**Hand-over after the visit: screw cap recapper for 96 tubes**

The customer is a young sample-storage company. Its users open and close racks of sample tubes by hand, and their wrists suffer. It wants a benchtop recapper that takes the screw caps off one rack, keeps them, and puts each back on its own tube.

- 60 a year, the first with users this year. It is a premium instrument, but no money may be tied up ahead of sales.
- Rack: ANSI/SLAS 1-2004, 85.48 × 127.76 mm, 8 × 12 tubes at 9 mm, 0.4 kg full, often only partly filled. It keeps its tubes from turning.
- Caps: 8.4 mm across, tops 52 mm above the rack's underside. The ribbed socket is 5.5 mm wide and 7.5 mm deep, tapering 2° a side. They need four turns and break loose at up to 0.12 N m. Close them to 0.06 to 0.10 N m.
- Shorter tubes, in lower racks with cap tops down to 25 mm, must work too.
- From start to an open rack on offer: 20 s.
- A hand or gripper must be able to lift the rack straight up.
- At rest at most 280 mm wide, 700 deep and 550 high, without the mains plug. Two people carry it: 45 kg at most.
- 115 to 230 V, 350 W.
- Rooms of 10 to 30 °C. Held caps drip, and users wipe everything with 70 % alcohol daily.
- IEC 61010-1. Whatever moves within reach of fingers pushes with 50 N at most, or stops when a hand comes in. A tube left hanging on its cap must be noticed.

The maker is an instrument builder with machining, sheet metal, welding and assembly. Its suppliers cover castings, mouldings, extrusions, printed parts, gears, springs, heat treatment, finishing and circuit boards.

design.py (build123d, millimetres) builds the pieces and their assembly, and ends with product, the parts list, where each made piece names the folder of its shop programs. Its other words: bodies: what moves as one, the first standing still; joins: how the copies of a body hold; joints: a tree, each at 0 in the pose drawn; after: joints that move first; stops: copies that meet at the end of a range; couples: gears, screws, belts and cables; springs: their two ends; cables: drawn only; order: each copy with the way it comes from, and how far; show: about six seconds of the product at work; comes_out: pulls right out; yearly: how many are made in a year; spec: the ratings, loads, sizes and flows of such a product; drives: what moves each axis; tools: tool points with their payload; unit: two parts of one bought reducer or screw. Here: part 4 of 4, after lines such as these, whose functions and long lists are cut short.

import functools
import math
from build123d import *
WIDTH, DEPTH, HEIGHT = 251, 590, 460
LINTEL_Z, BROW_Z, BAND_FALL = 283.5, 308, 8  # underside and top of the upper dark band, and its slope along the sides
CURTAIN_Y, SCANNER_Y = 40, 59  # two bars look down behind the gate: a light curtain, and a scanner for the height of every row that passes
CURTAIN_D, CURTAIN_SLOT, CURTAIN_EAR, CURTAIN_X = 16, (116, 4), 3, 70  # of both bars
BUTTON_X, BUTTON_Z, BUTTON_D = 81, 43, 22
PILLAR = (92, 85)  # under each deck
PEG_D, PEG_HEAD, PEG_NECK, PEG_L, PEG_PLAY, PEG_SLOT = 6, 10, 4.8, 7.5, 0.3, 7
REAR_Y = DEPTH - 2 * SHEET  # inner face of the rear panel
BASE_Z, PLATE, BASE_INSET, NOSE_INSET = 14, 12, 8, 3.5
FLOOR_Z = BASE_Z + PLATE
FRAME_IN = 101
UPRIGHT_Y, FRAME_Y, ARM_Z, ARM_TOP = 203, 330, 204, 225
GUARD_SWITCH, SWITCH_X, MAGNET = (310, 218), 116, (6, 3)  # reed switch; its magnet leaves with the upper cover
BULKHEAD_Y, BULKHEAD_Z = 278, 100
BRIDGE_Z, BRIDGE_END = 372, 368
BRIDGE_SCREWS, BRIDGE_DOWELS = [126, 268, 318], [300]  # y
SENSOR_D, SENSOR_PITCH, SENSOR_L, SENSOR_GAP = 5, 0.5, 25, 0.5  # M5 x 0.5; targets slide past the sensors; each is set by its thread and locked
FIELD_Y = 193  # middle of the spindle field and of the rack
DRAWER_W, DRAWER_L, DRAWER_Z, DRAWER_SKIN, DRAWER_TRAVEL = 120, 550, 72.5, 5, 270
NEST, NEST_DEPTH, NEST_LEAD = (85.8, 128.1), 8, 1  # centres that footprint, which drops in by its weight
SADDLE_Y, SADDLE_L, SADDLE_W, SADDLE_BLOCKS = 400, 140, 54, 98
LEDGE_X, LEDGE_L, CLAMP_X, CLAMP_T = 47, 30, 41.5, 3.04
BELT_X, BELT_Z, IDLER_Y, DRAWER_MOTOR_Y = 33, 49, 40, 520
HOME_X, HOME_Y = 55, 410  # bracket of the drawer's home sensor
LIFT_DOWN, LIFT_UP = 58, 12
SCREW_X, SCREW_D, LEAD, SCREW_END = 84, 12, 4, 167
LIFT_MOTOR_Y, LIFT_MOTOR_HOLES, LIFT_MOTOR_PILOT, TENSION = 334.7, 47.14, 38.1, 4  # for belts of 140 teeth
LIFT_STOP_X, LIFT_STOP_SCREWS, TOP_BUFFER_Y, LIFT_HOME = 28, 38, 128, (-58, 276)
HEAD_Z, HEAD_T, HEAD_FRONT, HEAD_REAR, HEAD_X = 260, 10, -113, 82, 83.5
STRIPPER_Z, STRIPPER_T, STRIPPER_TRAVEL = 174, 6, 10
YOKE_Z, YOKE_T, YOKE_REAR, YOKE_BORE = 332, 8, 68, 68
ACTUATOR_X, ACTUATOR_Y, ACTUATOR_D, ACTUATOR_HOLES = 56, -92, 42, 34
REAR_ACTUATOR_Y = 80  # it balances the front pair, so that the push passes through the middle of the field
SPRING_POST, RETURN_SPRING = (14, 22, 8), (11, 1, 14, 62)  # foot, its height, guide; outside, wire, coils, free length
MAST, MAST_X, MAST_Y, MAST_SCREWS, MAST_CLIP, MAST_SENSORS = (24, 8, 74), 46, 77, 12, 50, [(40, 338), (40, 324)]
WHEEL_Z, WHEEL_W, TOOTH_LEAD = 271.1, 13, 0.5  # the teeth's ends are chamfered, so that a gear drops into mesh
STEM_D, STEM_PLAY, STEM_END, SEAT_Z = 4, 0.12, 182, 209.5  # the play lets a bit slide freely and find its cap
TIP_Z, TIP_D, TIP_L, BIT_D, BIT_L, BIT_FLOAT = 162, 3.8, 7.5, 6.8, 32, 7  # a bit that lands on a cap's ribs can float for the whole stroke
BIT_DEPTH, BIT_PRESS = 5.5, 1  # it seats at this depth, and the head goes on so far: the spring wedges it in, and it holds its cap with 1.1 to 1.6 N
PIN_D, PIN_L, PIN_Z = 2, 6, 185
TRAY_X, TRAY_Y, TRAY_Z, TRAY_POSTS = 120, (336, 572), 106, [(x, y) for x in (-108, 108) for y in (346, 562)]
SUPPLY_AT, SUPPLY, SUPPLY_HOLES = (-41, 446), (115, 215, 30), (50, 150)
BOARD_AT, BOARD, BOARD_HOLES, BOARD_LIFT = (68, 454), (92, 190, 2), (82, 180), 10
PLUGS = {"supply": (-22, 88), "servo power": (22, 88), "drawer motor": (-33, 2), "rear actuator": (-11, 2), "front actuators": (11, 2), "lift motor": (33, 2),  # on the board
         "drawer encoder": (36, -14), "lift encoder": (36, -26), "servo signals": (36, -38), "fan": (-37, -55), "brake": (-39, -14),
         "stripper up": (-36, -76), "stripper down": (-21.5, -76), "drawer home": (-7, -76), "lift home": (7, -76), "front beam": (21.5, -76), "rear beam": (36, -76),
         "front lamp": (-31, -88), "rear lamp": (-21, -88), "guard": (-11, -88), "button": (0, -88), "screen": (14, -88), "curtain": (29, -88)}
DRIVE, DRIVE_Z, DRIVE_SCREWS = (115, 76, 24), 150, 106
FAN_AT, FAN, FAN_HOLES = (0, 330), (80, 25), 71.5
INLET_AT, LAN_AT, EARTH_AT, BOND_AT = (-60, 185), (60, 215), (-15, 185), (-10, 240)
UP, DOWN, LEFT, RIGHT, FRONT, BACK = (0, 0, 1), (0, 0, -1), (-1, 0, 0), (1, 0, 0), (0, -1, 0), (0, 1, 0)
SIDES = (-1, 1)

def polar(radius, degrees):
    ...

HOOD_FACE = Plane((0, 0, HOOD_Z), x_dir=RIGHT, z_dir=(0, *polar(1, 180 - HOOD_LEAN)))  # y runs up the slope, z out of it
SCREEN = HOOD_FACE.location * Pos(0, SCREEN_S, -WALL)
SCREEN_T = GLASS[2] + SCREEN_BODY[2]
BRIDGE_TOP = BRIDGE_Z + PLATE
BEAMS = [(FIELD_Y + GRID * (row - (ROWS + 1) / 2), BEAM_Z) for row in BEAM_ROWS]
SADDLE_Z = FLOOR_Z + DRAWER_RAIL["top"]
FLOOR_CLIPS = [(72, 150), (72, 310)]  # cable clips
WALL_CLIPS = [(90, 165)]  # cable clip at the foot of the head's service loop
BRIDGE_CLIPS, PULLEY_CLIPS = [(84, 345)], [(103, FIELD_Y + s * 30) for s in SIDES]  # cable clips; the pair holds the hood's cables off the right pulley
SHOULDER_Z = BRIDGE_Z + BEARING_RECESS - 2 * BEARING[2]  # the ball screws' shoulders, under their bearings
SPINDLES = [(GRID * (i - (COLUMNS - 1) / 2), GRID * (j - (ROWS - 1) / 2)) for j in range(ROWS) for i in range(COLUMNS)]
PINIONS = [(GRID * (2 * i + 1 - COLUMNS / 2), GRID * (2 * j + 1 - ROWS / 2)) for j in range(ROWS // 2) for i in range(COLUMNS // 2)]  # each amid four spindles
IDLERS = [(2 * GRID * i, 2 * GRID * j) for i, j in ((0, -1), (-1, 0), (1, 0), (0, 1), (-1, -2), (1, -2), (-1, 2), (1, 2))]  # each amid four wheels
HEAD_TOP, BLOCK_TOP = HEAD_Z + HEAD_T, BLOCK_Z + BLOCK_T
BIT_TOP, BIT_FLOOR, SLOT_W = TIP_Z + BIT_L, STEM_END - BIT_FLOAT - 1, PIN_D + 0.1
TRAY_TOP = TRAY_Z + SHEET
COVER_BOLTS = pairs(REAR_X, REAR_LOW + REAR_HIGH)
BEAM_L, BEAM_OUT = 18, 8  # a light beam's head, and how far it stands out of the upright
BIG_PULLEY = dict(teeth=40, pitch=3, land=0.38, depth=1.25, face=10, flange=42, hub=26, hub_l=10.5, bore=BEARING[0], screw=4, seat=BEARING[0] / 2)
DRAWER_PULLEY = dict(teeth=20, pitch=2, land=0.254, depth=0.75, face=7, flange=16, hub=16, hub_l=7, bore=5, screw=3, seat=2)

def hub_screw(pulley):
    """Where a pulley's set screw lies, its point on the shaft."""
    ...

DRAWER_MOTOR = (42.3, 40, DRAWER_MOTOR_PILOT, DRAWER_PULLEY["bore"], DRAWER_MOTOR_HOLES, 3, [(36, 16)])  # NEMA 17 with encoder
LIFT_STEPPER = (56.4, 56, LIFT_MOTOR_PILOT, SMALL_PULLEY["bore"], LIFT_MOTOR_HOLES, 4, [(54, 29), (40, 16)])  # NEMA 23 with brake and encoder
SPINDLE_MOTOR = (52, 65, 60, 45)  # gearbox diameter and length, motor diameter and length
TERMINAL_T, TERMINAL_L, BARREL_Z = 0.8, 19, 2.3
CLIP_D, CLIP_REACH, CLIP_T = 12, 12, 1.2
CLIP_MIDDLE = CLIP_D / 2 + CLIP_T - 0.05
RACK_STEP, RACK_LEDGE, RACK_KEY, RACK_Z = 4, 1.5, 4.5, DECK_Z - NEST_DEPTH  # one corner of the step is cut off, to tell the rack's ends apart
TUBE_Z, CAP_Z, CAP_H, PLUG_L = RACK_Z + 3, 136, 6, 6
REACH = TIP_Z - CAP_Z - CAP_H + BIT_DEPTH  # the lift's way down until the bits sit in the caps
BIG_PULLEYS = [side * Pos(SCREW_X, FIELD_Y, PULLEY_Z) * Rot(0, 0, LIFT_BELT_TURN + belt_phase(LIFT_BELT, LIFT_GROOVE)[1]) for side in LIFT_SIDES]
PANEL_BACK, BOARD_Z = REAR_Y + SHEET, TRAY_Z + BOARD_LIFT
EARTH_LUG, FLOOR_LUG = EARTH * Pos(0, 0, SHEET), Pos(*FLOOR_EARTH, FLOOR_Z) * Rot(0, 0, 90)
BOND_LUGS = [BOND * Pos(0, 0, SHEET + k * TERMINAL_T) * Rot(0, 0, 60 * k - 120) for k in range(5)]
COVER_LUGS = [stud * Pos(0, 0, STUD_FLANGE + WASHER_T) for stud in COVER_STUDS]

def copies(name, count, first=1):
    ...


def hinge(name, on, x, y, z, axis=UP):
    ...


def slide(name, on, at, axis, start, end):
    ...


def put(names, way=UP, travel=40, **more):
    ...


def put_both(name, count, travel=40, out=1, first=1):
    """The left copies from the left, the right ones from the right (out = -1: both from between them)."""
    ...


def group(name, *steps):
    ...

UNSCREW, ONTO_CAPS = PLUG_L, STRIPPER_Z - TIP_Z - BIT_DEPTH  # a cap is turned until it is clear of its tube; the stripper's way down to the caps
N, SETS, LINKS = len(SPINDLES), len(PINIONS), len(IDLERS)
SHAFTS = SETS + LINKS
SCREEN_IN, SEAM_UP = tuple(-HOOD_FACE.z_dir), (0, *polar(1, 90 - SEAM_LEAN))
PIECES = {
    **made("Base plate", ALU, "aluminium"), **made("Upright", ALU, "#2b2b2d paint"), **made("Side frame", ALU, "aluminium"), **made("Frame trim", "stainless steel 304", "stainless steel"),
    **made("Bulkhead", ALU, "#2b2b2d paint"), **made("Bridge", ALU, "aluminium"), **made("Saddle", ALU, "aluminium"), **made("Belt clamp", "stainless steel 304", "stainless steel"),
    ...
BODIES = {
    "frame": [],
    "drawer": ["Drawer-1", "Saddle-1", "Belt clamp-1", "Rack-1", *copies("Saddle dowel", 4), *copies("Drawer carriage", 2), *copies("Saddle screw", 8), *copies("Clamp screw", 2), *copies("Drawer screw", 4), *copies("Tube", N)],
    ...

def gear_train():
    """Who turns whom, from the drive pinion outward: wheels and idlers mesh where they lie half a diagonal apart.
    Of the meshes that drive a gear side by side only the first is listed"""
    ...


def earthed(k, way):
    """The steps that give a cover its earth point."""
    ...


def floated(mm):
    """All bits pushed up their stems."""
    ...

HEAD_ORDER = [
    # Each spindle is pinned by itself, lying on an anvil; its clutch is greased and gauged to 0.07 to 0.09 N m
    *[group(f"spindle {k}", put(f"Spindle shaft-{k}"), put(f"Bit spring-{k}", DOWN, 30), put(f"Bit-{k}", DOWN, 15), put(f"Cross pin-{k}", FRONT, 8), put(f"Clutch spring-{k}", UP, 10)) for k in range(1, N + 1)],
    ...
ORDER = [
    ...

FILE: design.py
    *[group(f"side {k}", put(f"Side frame-{k}"), put(f"Frame dowel-{6 + k}", UP, 12), put(copies("Rail pin", 2, 2 * k + 1), (-s, 0, 0), 12), put([f"Lift rail-{k}", *copies("Lift carriage", 2, 2 * k - 1)], (-s, 0, 0), 15),
            put(copies("Lift rail screw", 3, 8 * k - 7), (-s, 0, 0), 20),
            put(copies("Lift rail screw", 5, 8 * k - 4), (-s, 0, 0), 20, aside={f"Lift carriage-{2 * k - 1}": [0, 0, -55], f"Lift carriage-{2 * k}": [0, 0, -80]}), put(f"Cheek-{k}", (-s, 0, 0), 15), put(copies("Carriage screw", 8, 8 * k - 7), (-s, 0, 0), 15),
            put(f"Frame trim-{k}", (s, 0, 0), 10), put(copies("Trim screw", 2, 2 * k - 1), (s, 0, 0), 12)) for k, s in enumerate(SIDES, 1)],
    put("@side 1"), put("@side 2"), put(copies("Arm screw", 4)),
    group("head", *HEAD_ORDER), put("@head", BACK, 260), put(copies("Cheek shim", 2), DOWN, 15), put("Cheek screw-2", LEFT, 20), put("Cheek screw-5", RIGHT, 20),  # finger tight too
    group("bulkhead", put("Bulkhead-1"), put("Lift stop-1", FRONT), put(copies("Lift stop screw", 2), FRONT), put(copies("Buffer stud", 2, 3) + copies("Buffer", 2, 3), UP, 12),
          put("Servo drive-1", BACK), put(copies("Drive screw", 2), BACK), put("Cable clip-3", BACK), put("Clip screw-3", BACK), put("Sensor-2", BACK, 25), put("Sensor nut-2", BACK, 15)),
    put("@bulkhead", BACK, 80), *put_both("Bulkhead screw", 10, 25), put("Guard switch-1", RIGHT, 30), put("Sensor nut-5", LEFT, 14),
    group("bridge", put("Bridge-1"), put(copies("Inner ring", 4)[1::2] + copies("Outer ring", 4)[1::2], DOWN, 10), put(copies("Inner ring", 4)[::2] + copies("Outer ring", 4)[::2], DOWN, 10), put(copies("Bearing housing", 2), DOWN, 20), put(copies("Housing screw", 8)),
          put(copies("Buffer stud", 2, 5) + copies("Buffer", 2, 5), DOWN, 12), put("Cable clip-4"), put("Clip screw-4"),
          group("lift drive", put(["Lift motor-1", "Lift motor shaft-1"]), put("Motor pulley-1"), put("Pulley screw-3", BACK, 10)), put("@lift drive", DOWN), put(copies("Lift motor screw", 4))),
    put("@bridge", UP, 165), put(copies("Bridge screw", 6)), put(copies("Pulley spacer", 2), UP, 50), put(copies("Screw pulley", 2)), put(copies("Lock nut", 2), UP, 16),
    *[put(f"Pulley screw-{k}", tuple(Plane(p * hub_screw(BIG_PULLEY)).z_dir), 12) for k, p in enumerate(BIG_PULLEYS, 1)],
    {"put": copies("Lift belt", 2), "in_place": "wound"},  # endless too, and tightened by the motor
    # The head is run to the top, where the screws are stiffest: nuts and cheeks settle, and only then are they screwed tight
    put(["Cheek screw-1", "Cheek screw-3"], LEFT, 20), put(["Cheek screw-4", "Cheek screw-6"], RIGHT, 20), put(copies("Ball nut screw", 3, 2) + copies("Ball nut screw", 3, 6), DOWN, 110),
    put(copies("Tray post", 4), UP, 100),
    group("tray", put("Tray-1"), put(copies("Standoff", 4), DOWN, 12), put("Edge strip-1", BACK, 10), put("Power supply-1"), put(copies("Supply screw", 4), DOWN, 10), put("Motion board-1"), put(copies("Board screw", 4))),
    put("@tray"), put(copies("Tray screw", 4)),
    group("panel", put("Rear panel-1"), put(copies("Cover nut", len(COVER_BOLTS)) + copies("Inlet nut", 2), FRONT, 5), put(copies("Earth stud", 2), BACK, 15),
          *[put(copy, FRONT, 15) for copy in copies("Earth terminal", 6) + copies("Earth nut", 2)],
          put(["Fan-1", "Fan rotor-1"], FRONT), put(copies("Fan nut", 4)[::2], LEFT, 15), put(copies("Fan nut", 4)[1::2], RIGHT, 15), put(["Fan filter-1", "Filter mat-1"], BACK, 12), put(copies("Fan screw", 4), BACK, 18),
          put("Mains inlet-1", BACK), put(copies("Inlet screw", 2), BACK, 12),
          put("Network socket-1", FRONT), put(copies("Socket screw", 2), BACK, 12)),
    put("@panel", BACK), put(copies("Panel screw", 3), BACK, 15),
    *[step for k, side in enumerate(("Left", "Right")) for step in (group(f"{side} deck", put(f"{side} deck-1"), put(f"Insert-{4 + k}", DOWN, 10)), put(f"@{side} deck", FRONT, 300))],
    group("front", put("Base front-1"), put(copies("Insert", 3), DOWN, 10), put(["Button-1", "Button cap-1"], FRONT), put("Button nut-1", BACK)), put("@front", FRONT, 50),
    put(copies("Front screw", 5), DOWN, 20), *put_both("Deck screw", 4, 20), put("Guard-1", UP, 320),
    group("hood", put("Hood-1"), put(copies("Insert", 4, 6), DOWN, 10), put(copies("Insert", 4, 10), SCREEN_IN, 10),
          {"put": ["Screen glass-1", "Screen-1", "Screen computer-1"], "path": [list(-2.3 * HOOD_FACE.z_dir), [0, 110, 0]]},
          put(copies("Screen pad", 2), SCREEN_IN, 20), put(copies("Screen strap", 2), SCREEN_IN, 20), put(copies("Strap screw", 4), SCREEN_IN, 10),
          group("surround", put("Upper surround-1"), put(copies("Insert", 4, 14), UP, 10), put(["Light curtain-1", "Height scanner-1"]), put(copies("Curtain screw", 4))),
          put("@surround", DOWN), put(copies("Hood screw", 4), DOWN)),
    put("@hood", UP, 260), *put_both("Surround screw", 4, 20), put(copies("Cable clip", 2, 6)), put(copies("Clip screw", 2, 6)),
    # Each cover slides forward until its pegs sit in their slots; the screws at the rear keep it there
    *[step for k, (side, s) in enumerate((("Left", -1), ("Right", 1)), 1)
      for step in (group(f"{side} cover", put(f"{side} lower cover-1"), put(f"Cover peg-{k}", (-s, 0, 0), 10), *earthed(k, (-s, 0, 0))), {"put": [f"@{side} cover"], "path": [[0, 2 * PEG_SLOT, 0], [s * 40, 0, 0]]})],
    group("upper cover", put("Left upper cover-1"), put("Right upper cover-1", RIGHT), *put_both("Cover peg", 4, 10, -1, 3), *earthed(3, RIGHT), put("Guard magnet-1", LEFT, 5)),
    {"put": ["@upper cover"], "path": [[0, 38, 0], [0, 0, 20], [300 * v for v in SEAM_UP]]},
    put(copies("Cover screw", 8), DOWN, 12), put(copies("Cover screw", len(COVER_BOLTS), 9), BACK, 12),
    group("rack", put("Rack-1"), put(copies("Tube", N)), put(copies("Cap", N), UP, 10)), {"put": ["@rack"], "path": [[0, 0, NEST_DEPTH + 1], [0, -DRAWER_TRAVEL, 0]]},
]


def cable(d, colour, *points, on_lift=0):
    """A cable through points (x, y, z), each with its heading where that matters; the first on_lift of them ride on the head."""
    at = [Vector(p[:3]) for p in points]
    legs = [(b - a).normalized() for a, b in zip(at, at[1:])]
    ways = [Vector(p[3]) if len(p) > 3 else legs[max(k - 1, 0)] + legs[min(k, len(legs) - 1)] for k, p in enumerate(points)]
    return {"d": d, "finish": f"{colour} plastic", "through": [["lift" if k < on_lift else "frame", list(p), list(way.normalized())] for k, (p, way) in enumerate(zip(at, ways))]}


def plug(name, rise=22, beside=0):
    """The last two points of a cable that comes down onto a plug of the motion board."""
    x, y = (a + b for a, b in zip(BOARD_AT, PLUGS[name]))
    return (x + beside, y, BOARD_Z + rise, DOWN), (x + beside, y, BOARD_Z + BOARD[2], DOWN)


def clamp(name, beside):
    """The same for a wire that turns down behind the board and into one of its screw terminals."""
    x, y = (a + b for a, b in zip(BOARD_AT, PLUGS[name]))
    return (x + beside, y + 24, BOARD_Z + 22, DOWN), (x + beside, y + 5, BOARD_Z + BOARD[2] + 5, FRONT)


def terminal(k):
    """The same for a terminal of the power supply: L, N, earth, three of 0 V, three of 24 V."""
    x, y = SUPPLY_AT[0] - SUPPLY[0] / 2 + 8.5 + 9.5 * k, SUPPLY_AT[1] + SUPPLY[1] / 2 - 9.5
    return (x, y, TRAY_TOP + 32, DOWN), (x, y, TRAY_TOP + 17, DOWN)


def service_loop(off, degrees):
    """From the clip on the mast through the bulkhead's notch, and in a wide bow down to the clip behind it, so far off the middle of the bundle."""
    u, v = polar(off, degrees)
    z, y = HEAD_TOP + MAST[2] + CLIP_MIDDLE + v, BULKHEAD_Y + PLATE + CLIP_MIDDLE + v
    (x, low), mast = WALL_CLIPS[0], FIELD_Y + MAST_Y
    return (MAST_CLIP - CLIP_REACH + u, mast, z, BACK), (58 + u, mast + 67 + v, 298, (0.3, 0, -1)), (x - CLIP_REACH + u, y, low, DOWN)


def loop_to_tray(off, degrees, lane):
    """The same, and on round a bend under that clip and up toward the tray at x = lane."""
    loop = service_loop(off, degrees)
    x, y, low, _ = loop[-1]
    return *loop, (x, y, low - 10, DOWN), (lane, y + 20, low - 32, BACK), (lane, TRAY_Y[0] + 20, low + 15)


def over_bridge(u, v):
    """Over the bridge's front screw, through the two clips beside the pulley and the one at the rear, and down behind the bridge."""
    (x, y), z, edge = BRIDGE_CLIPS[0], BRIDGE_TOP + CLIP_MIDDLE + v, PULLEY_CLIPS[0][0] + CLIP_REACH + u
    return ((edge - 5, BRIDGE_SCREWS[0], z + 8), *[(edge, at, z, BACK) for _, at in PULLEY_CLIPS], (edge - 3, 285, z + 8),
            (x + CLIP_REACH + u, y, z, BACK), (x + CLIP_REACH + u, BRIDGE_END + 2, z, BACK), (x + CLIP_REACH + u, y + 55 + v, z - 45, DOWN))


def round_tray(x):
    """From under the tray, up behind its rear edge."""
    return (x, TRAY_Y[1] + 7, 85, UP), (x, TRAY_Y[1] + 7, 135, UP), (x, TRAY_Y[1] - 30, 175, FRONT)


def beam_lead(s, k):
    """Out of the upright, back behind the cover, and in over the tray."""
    (y, z), v = BEAMS[k], 3 - 6 * k
    return (s * (FRAME_IN - BEAM_OUT + BEAM_L), y, z, (s, 0, 0)), (s * 119.5, y + 9, z + v / 2, BACK), (s * 119.5, FRAME_Y, z + v, BACK), (s * 80, FRAME_Y + 22, z + 14 + v, (-s, 0, 0))


def behind_screen(x):
    return (*(SCREEN * Pos(x, 0, -SCREEN_T - 14)).position, SCREEN_IN)


def barrel(lug, way=1):
    """The end of an earth lead, heading into its lug (1) or out of it (-1)."""
    return (*(lug * Pos(0, -TERMINAL_L, BARREL_Z)).position, tuple(way * Plane(lug).y_dir))


INLET_TABS = PANEL_BACK - 32
MOTOR_BACK = LIFT_MOTOR_Y + LIFT_STEPPER[0] / 2

# Supply rails
#   mains 115 to 230 V: inlet, its slow 6.3 A fuse and two-pole switch, power supply
#   earth: inlet to the rear panel; from there a lead each to power supply and tray, to base plate and frame, and to the three steel covers
#   24 V, 14.6 A: power supply, motion board, 15 A fuse; 11.6 A if everything runs at once
#   24 V for the drives, 11 A: from that rail through three 16 A relays in series. When one drops, the lift's brake closes
#     K1 cuts every drive. Its coil is fed through the guard switch, which opens as the upper cover is drawn back, and the latching stop button on the front
#     K2 and K3 cut lift, spindles and stripper. Each coil hangs on one output of the light curtain; a hand, a dirty window or a broken lead drops them.
#     The drawer is fed from between K1 and K2, as its rack must pass the curtain. The controller reads the chain and the rail behind it, and can't bridge either
#   24 V for the thin leads, 0.9 A: from the main fuse through a 2 A fuse. It feeds screen, fan, sensors, light beams, light curtain, relay coils and the button's lamp
#   5 V, 1 A: converter on the board, for controller and encoders. 3.3 V: the controller's own, for the drivers' logic
# Loads, each with its cable below
#   four DRV8825 drivers, each set by its trimmer: drawer motor 1.5 A, lift motor 1.4 A, rear actuator 1 A, the two front actuators in parallel 1 A. Brake 0.3 A: its own 1 A fuse, transistor Q1
#   spindle motor 8 A, 11 A peak: servo drive of 10 A, run by the controller over a serial line. Phases and encoder with Hall sensors have a cable each
#   fan 0.1 A: transistor Q2; it stands still while tubes are open
#   two encoders, four proximity sensors, two light beams: inputs of the controller. Screen: serial line; Ethernet to the rear panel; height scanner: USB of the screen's computer
#   the three cables from the bridge unplug at screen and curtain before the hood is lifted
CABLES = [
    cable(2.4, "brown", (INLET_AT[0] - 4, INLET_TABS, INLET_AT[1] - 17.5, FRONT), (INLET_AT[0] - 18, INLET_TABS - 13, 160), *terminal(0)),
    cable(2.4, "blue", (INLET_AT[0] + 4, INLET_TABS, INLET_AT[1] - 17.5, FRONT), (INLET_AT[0] - 8, INLET_TABS - 18, 158), *terminal(1)),
    cable(2.4, "green", (INLET_AT[0], INLET_TABS, INLET_AT[1] + 11.5, FRONT), (INLET_AT[0] + 14, INLET_TABS - 14, 192), (-28, 556, 160), (-21, 572, 148), barrel(EARTH_LUG)),
    *[cable(2.4, "green", barrel(lug, -1), *way) for lug, way in zip(BOND_LUGS, (  # the covers' leads are long enough to lay a cover aside
        [(-60, 545, 275), (-50, 470, 225), (-104, 470, 240), barrel(COVER_LUGS[2])],
        [(-48, 545, 228), (-45, 470, 200), (-100, 460, 165), barrel(COVER_LUGS[0])],
        [(-14, 562, 204), (-30, 520, 188), (-62, 530, 165), *terminal(2)],
        [(20, 579.5, 195), (20, 579.5, 90, DOWN), (-8, 570, 40), barrel(FLOOR_LUG)],
        [(45, 545, 270), (55, 470, 262), (98, 455, 180), barrel(COVER_LUGS[1])]))],
    cable(3.2, "red", *reversed([(*p[:3], UP) for p in terminal(8)]), (16, 556, 158, RIGHT), *clamp("supply", 2.5)),
    cable(3.2, "black", *reversed([(*p[:3], UP) for p in terminal(5)]), (0, 560, 168, RIGHT), *clamp("supply", -2.5)),
    *[cable(3.2, colour, (v - 20, BULKHEAD_Y + PLATE + DRIVE[2], DRIVE_Z + 20, BACK), (20 + v, 400, 200), (85 + v, 520, 185), *clamp("servo power", v)) for colour, v in (("red", 2.5), ("black", -2.5))],
    cable(3.5, "grey", (20, BULKHEAD_Y + PLATE + DRIVE[2], DRIVE_Z + 5, BACK), (70, 370, 180), *plug("servo signals")),
    cable(7, "orange", (0, FIELD_Y + SPINDLE_MOTOR[2] / 2, 405, BACK), (11.5, 244, 387.5, (2, 0, -3)), (24, 244, 369, (2, 0, -3)), (35.5, 265, 351.1, BACK),
          *service_loop(2.5, 180), (75.5, 297, DRIVE_Z + 8, DOWN), (DRIVE[0] / 2 - 10, 302, DRIVE_Z - 18, LEFT), on_lift=6),
    cable(4, "grey", (-8, FIELD_Y + SPINDLE_MOTOR[2] / 2 - 9.5, 427, BACK), (-10, 240, 400, DOWN), (8, 246, 360), *service_loop(4, 24), (81.5, 299, DRIVE_Z, DOWN), (DRIVE[0] / 2 - 10, 302, DRIVE_Z - 32, LEFT), on_lift=5),
    cable(3, "black", (-ACTUATOR_X, FIELD_Y + ACTUATOR_Y + ACTUATOR_D / 2, 295, BACK), (-66, 165, 320), (-54, 225, 345), (10, 240, 354), *loop_to_tray(4.5, 75, 85), *plug("front actuators", beside=-1.6), on_lift=6),
    cable(3, "black", (ACTUATOR_X, FIELD_Y + ACTUATOR_Y + ACTUATOR_D / 2, 295, BACK), (66, 165, 320), (54, 205, 343), (42, 236, 349), *loop_to_tray(4.5, -27, 95), *plug("front actuators", beside=1.6), on_lift=6),
    cable(3, "black", (-ACTUATOR_D / 2, FIELD_Y + REAR_ACTUATOR_Y, 295, LEFT), (-33, 272, 330), (-18, 252, 350), (22, 246, 349), *loop_to_tray(4.5, -70, 90), *plug("rear actuator"), on_lift=6),
    *[cable(2.2, "grey", (x, FIELD_Y + YOKE_REAR + SENSOR_GAP + SENSOR_L, z, BACK), *loop_to_tray(4.9, turn, lane)[1:], *plug(name), on_lift=2)
      for (x, z), lane, turn, name in zip(MAST_SENSORS, (72, 68), (110, -106), ("stripper up", "stripper down"))],
    cable(4.5, "black", (10, MOTOR_BACK, 322, BACK), (45, 410, 280), *plug("lift motor", 60)),
    cable(3, "black", (0, MOTOR_BACK - 1.2, 300, BACK), (14, 400, 262), *plug("brake", 60)),
    cable(3.5, "grey", (0, LIFT_MOTOR_Y + 20, 279, BACK), (50, 392, 240), *plug("lift encoder", 50)),
    cable(2.2, "grey", (LIFT_HOME[0], FIELD_Y + HEAD_REAR + SENSOR_GAP + SENSOR_L, LIFT_HOME[1], BACK), (-40, 335, 245), (40, 365, 205), *plug("lift home", 50)),
    cable(3.5, "yellow", (50, CURTAIN_Y, BROW_Z + CURTAIN_EAR, UP), (84, 72, 352), (92, 94, 402), *over_bridge(-1.4, 2.6), *plug("curtain", 60)),
    cable(3, "black", behind_screen(-30), (-42, 70, 350, DOWN), (-50, SCANNER_Y, BROW_Z + CURTAIN_EAR, DOWN)),
    cable(4.5, "black", behind_screen(40), (78, 88, 394), *over_bridge(3.2, 1.7), *plug("screen", 60)),
    cable(5, "blue", behind_screen(20), (66, 92, 396), *over_bridge(0, -3.2), (70, 480, 235), (LAN_AT[0], REAR_Y - 30, LAN_AT[1], BACK)),
    cable(4, "black", (88, DRAWER_MOTOR_Y + DRAWER_MOTOR[0] / 2, BELT_Z, BACK), *round_tray(88), *plug("drawer motor")),
    cable(3.5, "grey", (104, DRAWER_MOTOR_Y + 18, BELT_Z, (-0.4, 1, 0)), *round_tray(95), (104, 470, 172), *plug("drawer encoder")),
    cable(2.2, "grey", (LEDGE_X + SENSOR_GAP + SENSOR_L, HOME_Y, BELT_Z, RIGHT), (84, 440, 62), (76, 495, 78, BACK), (70, 555, 76), *round_tray(64), (62, 410, 170), *plug("drawer home")),
    cable(4, "black", (BUTTON_X, 37, BUTTON_Z, BACK), (76, PILLAR[1], 36), *[(x + CLIP_REACH, y, FLOOR_Z + CLIP_MIDDLE, BACK) for x, y in FLOOR_CLIPS], (82, 329, 70, UP), (78, 329, 140, UP), (73, 348, 160, BACK), *plug("button")),

    *[cable(1.4, colour, (SWITCH_X - SENSOR_L, GUARD_SWITCH[0], GUARD_SWITCH[1] + v, LEFT), (82, 324, GUARD_SWITCH[1] + v, BACK), *plug("guard", 60, v))
      for colour, v in (("brown", -1.25), ("black", 1.25))],
    *[cable(2, "grey", *beam_lead(s, k), *plug(f"{end} {kind}")) for s, kind in ((-1, "lamp"), (1, "beam")) for k, end in enumerate(("front", "rear"))],
    cable(2.8, "black", (FAN_AT[0], REAR_Y - 12, FAN_AT[1] - FAN[0] / 2, DOWN), (10, 550, 230), (20, 440, 205), *plug("fan", 40)),
]

product = {
    "name": "Benchtop screw cap recapper for 96 tubes",
    "yearly": 60,
    "pieces": PIECES,
    "bodies": BODIES,
    "joins": [
        *[[f"Frame dowel-{k}", seat, "press"] for k, seat in enumerate(["Base plate-1"] * 4 + copies("Upright", 2) + copies("Side frame", 2), 1)],
        *[[f"Rail pin-{k}", seat, "press"] for k, seat in enumerate(["Base plate-1"] * 2 + ["Side frame-1"] * 2 + ["Side frame-2"] * 2, 1)],
        *[[copy, "Saddle-1", "press"] for copy in copies("Saddle dowel", 4)], *[[copy, "Retainer-1", "press"] for copy in copies("Retainer dowel", 2)],
        *[[copy, "Head plate-1", "press"] for name, count in (("Bar dowel", 2), ("Case dowel", 2), ("Mount dowel", 2), ("Gear bush", SHAFTS), ("Rod bush", 4)) for copy in copies(name, count)],
        *[[copy, "Gear case-1", "press"] for copy in copies("Gear bush", SHAFTS, SHAFTS + 1)],
        *[[f"{a}-{k}", f"{b}-{k}", "press"] for k in range(1, N + 1) for a, b in (("Clutch spring", "Spindle gear"), ("Cross pin", "Spindle shaft"))],
        *[[f"Clutch spring-{k}", f"Spindle shaft-{k}", "press"] for k in range(1, N + 1)],  # a clutch: the shaft stands still once its cap is tight, while gear and spring turn on
        *[[f"Insert-{k}", seat, "press"] for k, seat in enumerate(["Base front-1"] * 3 + ["Left deck-1", "Right deck-1"] + ["Hood-1"] * 8 + ["Upper surround-1"] * 4, 1)],  # knurled, and melted in
        *[[copy, "Rear panel-1", "press"] for copy in [*copies("Earth stud", 2), *copies("Cover nut", len(COVER_BOLTS)), *copies("Inlet nut", 2)]],
        *[[copy, "Tray-1", "press"] for copy in copies("Standoff", 4)],
        ["Screen glass-1", "Screen computer-1", "glue"], ["Screen-1", "Screen computer-1", "glue"], ["Guard magnet-1", "Right upper cover-1", "glue"],
        *[[f"Screen pad-{k}", f"Screen strap-{k}", "glue"] for k in (1, 2)], ["Edge strip-1", "Tray-1", "clamp"], ["Left upper cover-1", "Right upper cover-1", "weld"],
        *[[f"Cover stud-{k}", f"{cover} cover-1", "weld"] for k, cover in enumerate(("Left lower", "Right lower", "Left upper"), 1)],
        *[[f"Cover peg-{k}", f"{cover} cover-1", "weld"] for k, cover in enumerate(["Left lower", "Right lower"] + ["Left upper"] * 2 + ["Right upper"] * 2, 1)],
    ],
    "joints": [
        slide("drawer", "frame", (0, SADDLE_Y, SADDLE_Z), FRONT, 0, DRAWER_TRAVEL),
        {**slide("caps", "drawer", (0, FIELD_Y, CAP_Z), UP, 0, REACH), "comes_out": True},
        slide("button", "frame", (BUTTON_X, 0, BUTTON_Z), BACK, 0, 3),
        hinge("drawer motor", "frame", BELT_X, DRAWER_MOTOR_Y, BELT_Z, RIGHT), hinge("drawer idler", "frame", BELT_X, IDLER_Y, BELT_Z, RIGHT),
        {**slide("lift", "frame", (0, FIELD_Y, HEAD_Z), UP, -LIFT_DOWN, LIFT_UP), "after": {"drawer": DRAWER_TRAVEL}},
        hinge("lift motor", "frame", 0, LIFT_MOTOR_Y, BRIDGE_Z), *[hinge(f"ball screw {k}", "frame", s * SCREW_X, FIELD_Y, SHOULDER_Z) for k, s in enumerate(SIDES, 1)],
        slide("stripper", "lift", (0, FIELD_Y, YOKE_Z), DOWN, 0, STRIPPER_TRAVEL),
        hinge("spin", "lift", 0, FIELD_Y, WHEEL_Z),
        *[hinge(f"{name} {k}", "lift", x, FIELD_Y + y, z) for name, places, z in (("idler", IDLERS, WHEEL_Z), ("wheel", PINIONS, WHEEL_Z), ("spindle", SPINDLES, BLOCK_TOP)) for k, (x, y) in enumerate(places, 1)],
        *[slide(f"bit {k}", f"spindle {k}", (x, FIELD_Y + y, PIN_Z), UP, 0, BIT_FLOAT) for k, (x, y) in enumerate(SPINDLES, 1)],
    ],
    "stops": [
        {"joint": "drawer", "at": 0, "between": ["Saddle-1", "Buffer-2"]}, {"joint": "drawer", "at": DRAWER_TRAVEL, "between": ["Saddle-1", "Buffer-1"]},
        {"joint": "lift", "at": -LIFT_DOWN, "between": ["Head plate-1", "Buffer-3"]}, {"joint": "lift", "at": LIFT_UP, "between": ["Cheek-1", "Buffer-5"]},
        {"joint": "stripper", "at": 0, "between": ["Stripper post-1", "Guide block-1"]}, {"joint": "stripper", "at": STRIPPER_TRAVEL, "between": ["Yoke-1", "Actuator-1"]},
        *[{"joint": f"bit {k}", "at": at, "between": [f"Bit-{k}", f"Cross pin-{k}"]} for k in range(1, N + 1) for at in (0, BIT_FLOAT)],
    ],
    "couples": [
        {"follows": "drawer motor", "drive": "drawer", "ratio": 360 / (DRAWER_PULLEY["teeth"] * DRAWER_PULLEY["pitch"]), "between": ["Drawer pulley-1", "Belt clamp-1"], "belt": "Drawer belt-1"},
        {"follows": "drawer idler", "drive": "drawer motor", "between": ["Idler pulley-1", "Drawer pulley-1"], "belt": "Drawer belt-1"},
        *[{"follows": f"ball screw {k}", "drive": "lift", "ratio": -360 / LEAD, "between": [f"Ball screw-{k}", f"Ball nut-{k}"], "unit": True} for k in (1, 2)],
        {"follows": "lift motor", "drive": "ball screw 2", "between": ["Motor pulley-1", "Screw pulley-2"], "belt": "Lift belt-2"},  # the other belt turns the left screw in the same way
        *gear_train(),
    ],
    "springs": [
        {"copy": "Return spring-1", "from": ["lift", [0, FIELD_Y + ACTUATOR_Y, HEAD_TOP + SPRING_POST[1]]], "to": ["stripper", [0, FIELD_Y + ACTUATOR_Y, YOKE_Z]]},
        *[{"copy": f"Bit spring-{k}", "from": [f"spindle {k}", [x, FIELD_Y + y, SEAT_Z]], "to": [f"bit {k}", [x, FIELD_Y + y, BIT_TOP]]} for k, (x, y) in enumerate(SPINDLES, 1)],
    ],
    "drives": [
        {"joint": "drawer", "by": ["Drawer motor-1", "Drawer motor shaft-1"], "rated": 30, "peak": 40, "speed": 100},  # its driver's current is set so low that the drawer can't hurt a finger
        {"joint": "lift", "by": ["Lift motor-1", "Lift motor shaft-1"], "rated": 900, "peak": 1500, "speed": 25, "brake": True},
        {"joint": "spin", "by": ["Spindle motor-1", "Spindle motor shaft-1"], "rated": 13, "peak": 18, "speed": 510},
        {"joint": "stripper", "by": ["Actuator-1", "Plunger-1"], "rated": 300, "peak": 370, "speed": 10},
    ],
    "tools": [{"on": "Drawer-1", "at": [0, FIELD_Y, RACK_Z], "payload_kg": 0.4}, {"on": "Stripper plate-1", "at": [0, FIELD_Y, TIP_Z], "payload_kg": 0.4}],  # a full rack: in the nest, or hanging on stuck caps
    "cables": CABLES,
    "order": ORDER,
    "show": [
        {"move": {"drawer": DRAWER_TRAVEL}, "seconds": 1},  # a rack is loaded
        {"move": {"drawer": 0}, "seconds": 1},
        {"move": {"lift": -REACH, "spin": -360}, "seconds": 0.8},  # the bits find the caps
        {"move": {"lift": -REACH - BIT_PRESS, **floated(BIT_PRESS)}, "seconds": 0.2},  # wedge in them
        {"move": {"lift": UNSCREW - REACH, "caps": UNSCREW, "spin": 1080, **floated(0)}, "seconds": 0.8, "steady": True},  # unscrew them
        {"move": {"lift": 0, "caps": REACH}, "seconds": 0.7},  # and lift them off
        {"move": {"lift": UNSCREW - REACH, "caps": UNSCREW}, "seconds": 0.7},
        {"move": {"lift": -REACH, "caps": 0, "spin": -360}, "seconds": 0.8, "steady": True},  # screw them on again
        {"move": {"stripper": ONTO_CAPS}, "seconds": 0.3},  # the plate holds the caps down
        {"move": {"lift": STRIPPER_TRAVEL - ONTO_CAPS - REACH, "stripper": STRIPPER_TRAVEL}, "seconds": 0.3},  # while the bits are drawn out
        {"move": {"lift": 0, "stripper": 0, "spin": 0}, "seconds": 0.7},
    ],
    "spec": {"size": [WIDTH, DEPTH, HEIGHT], "grams": 38000, "volts": 230, "watts": 350,
             "loads": [{"on": "Drawer-1", "newtons": 300, "way": list(DOWN), "at": [0, FIELD_Y, RACK_Z]}, {"on": "Stripper plate-1", "newtons": 300, "way": list(UP), "at": [0, FIELD_Y, STRIPPER_Z]}]},
}
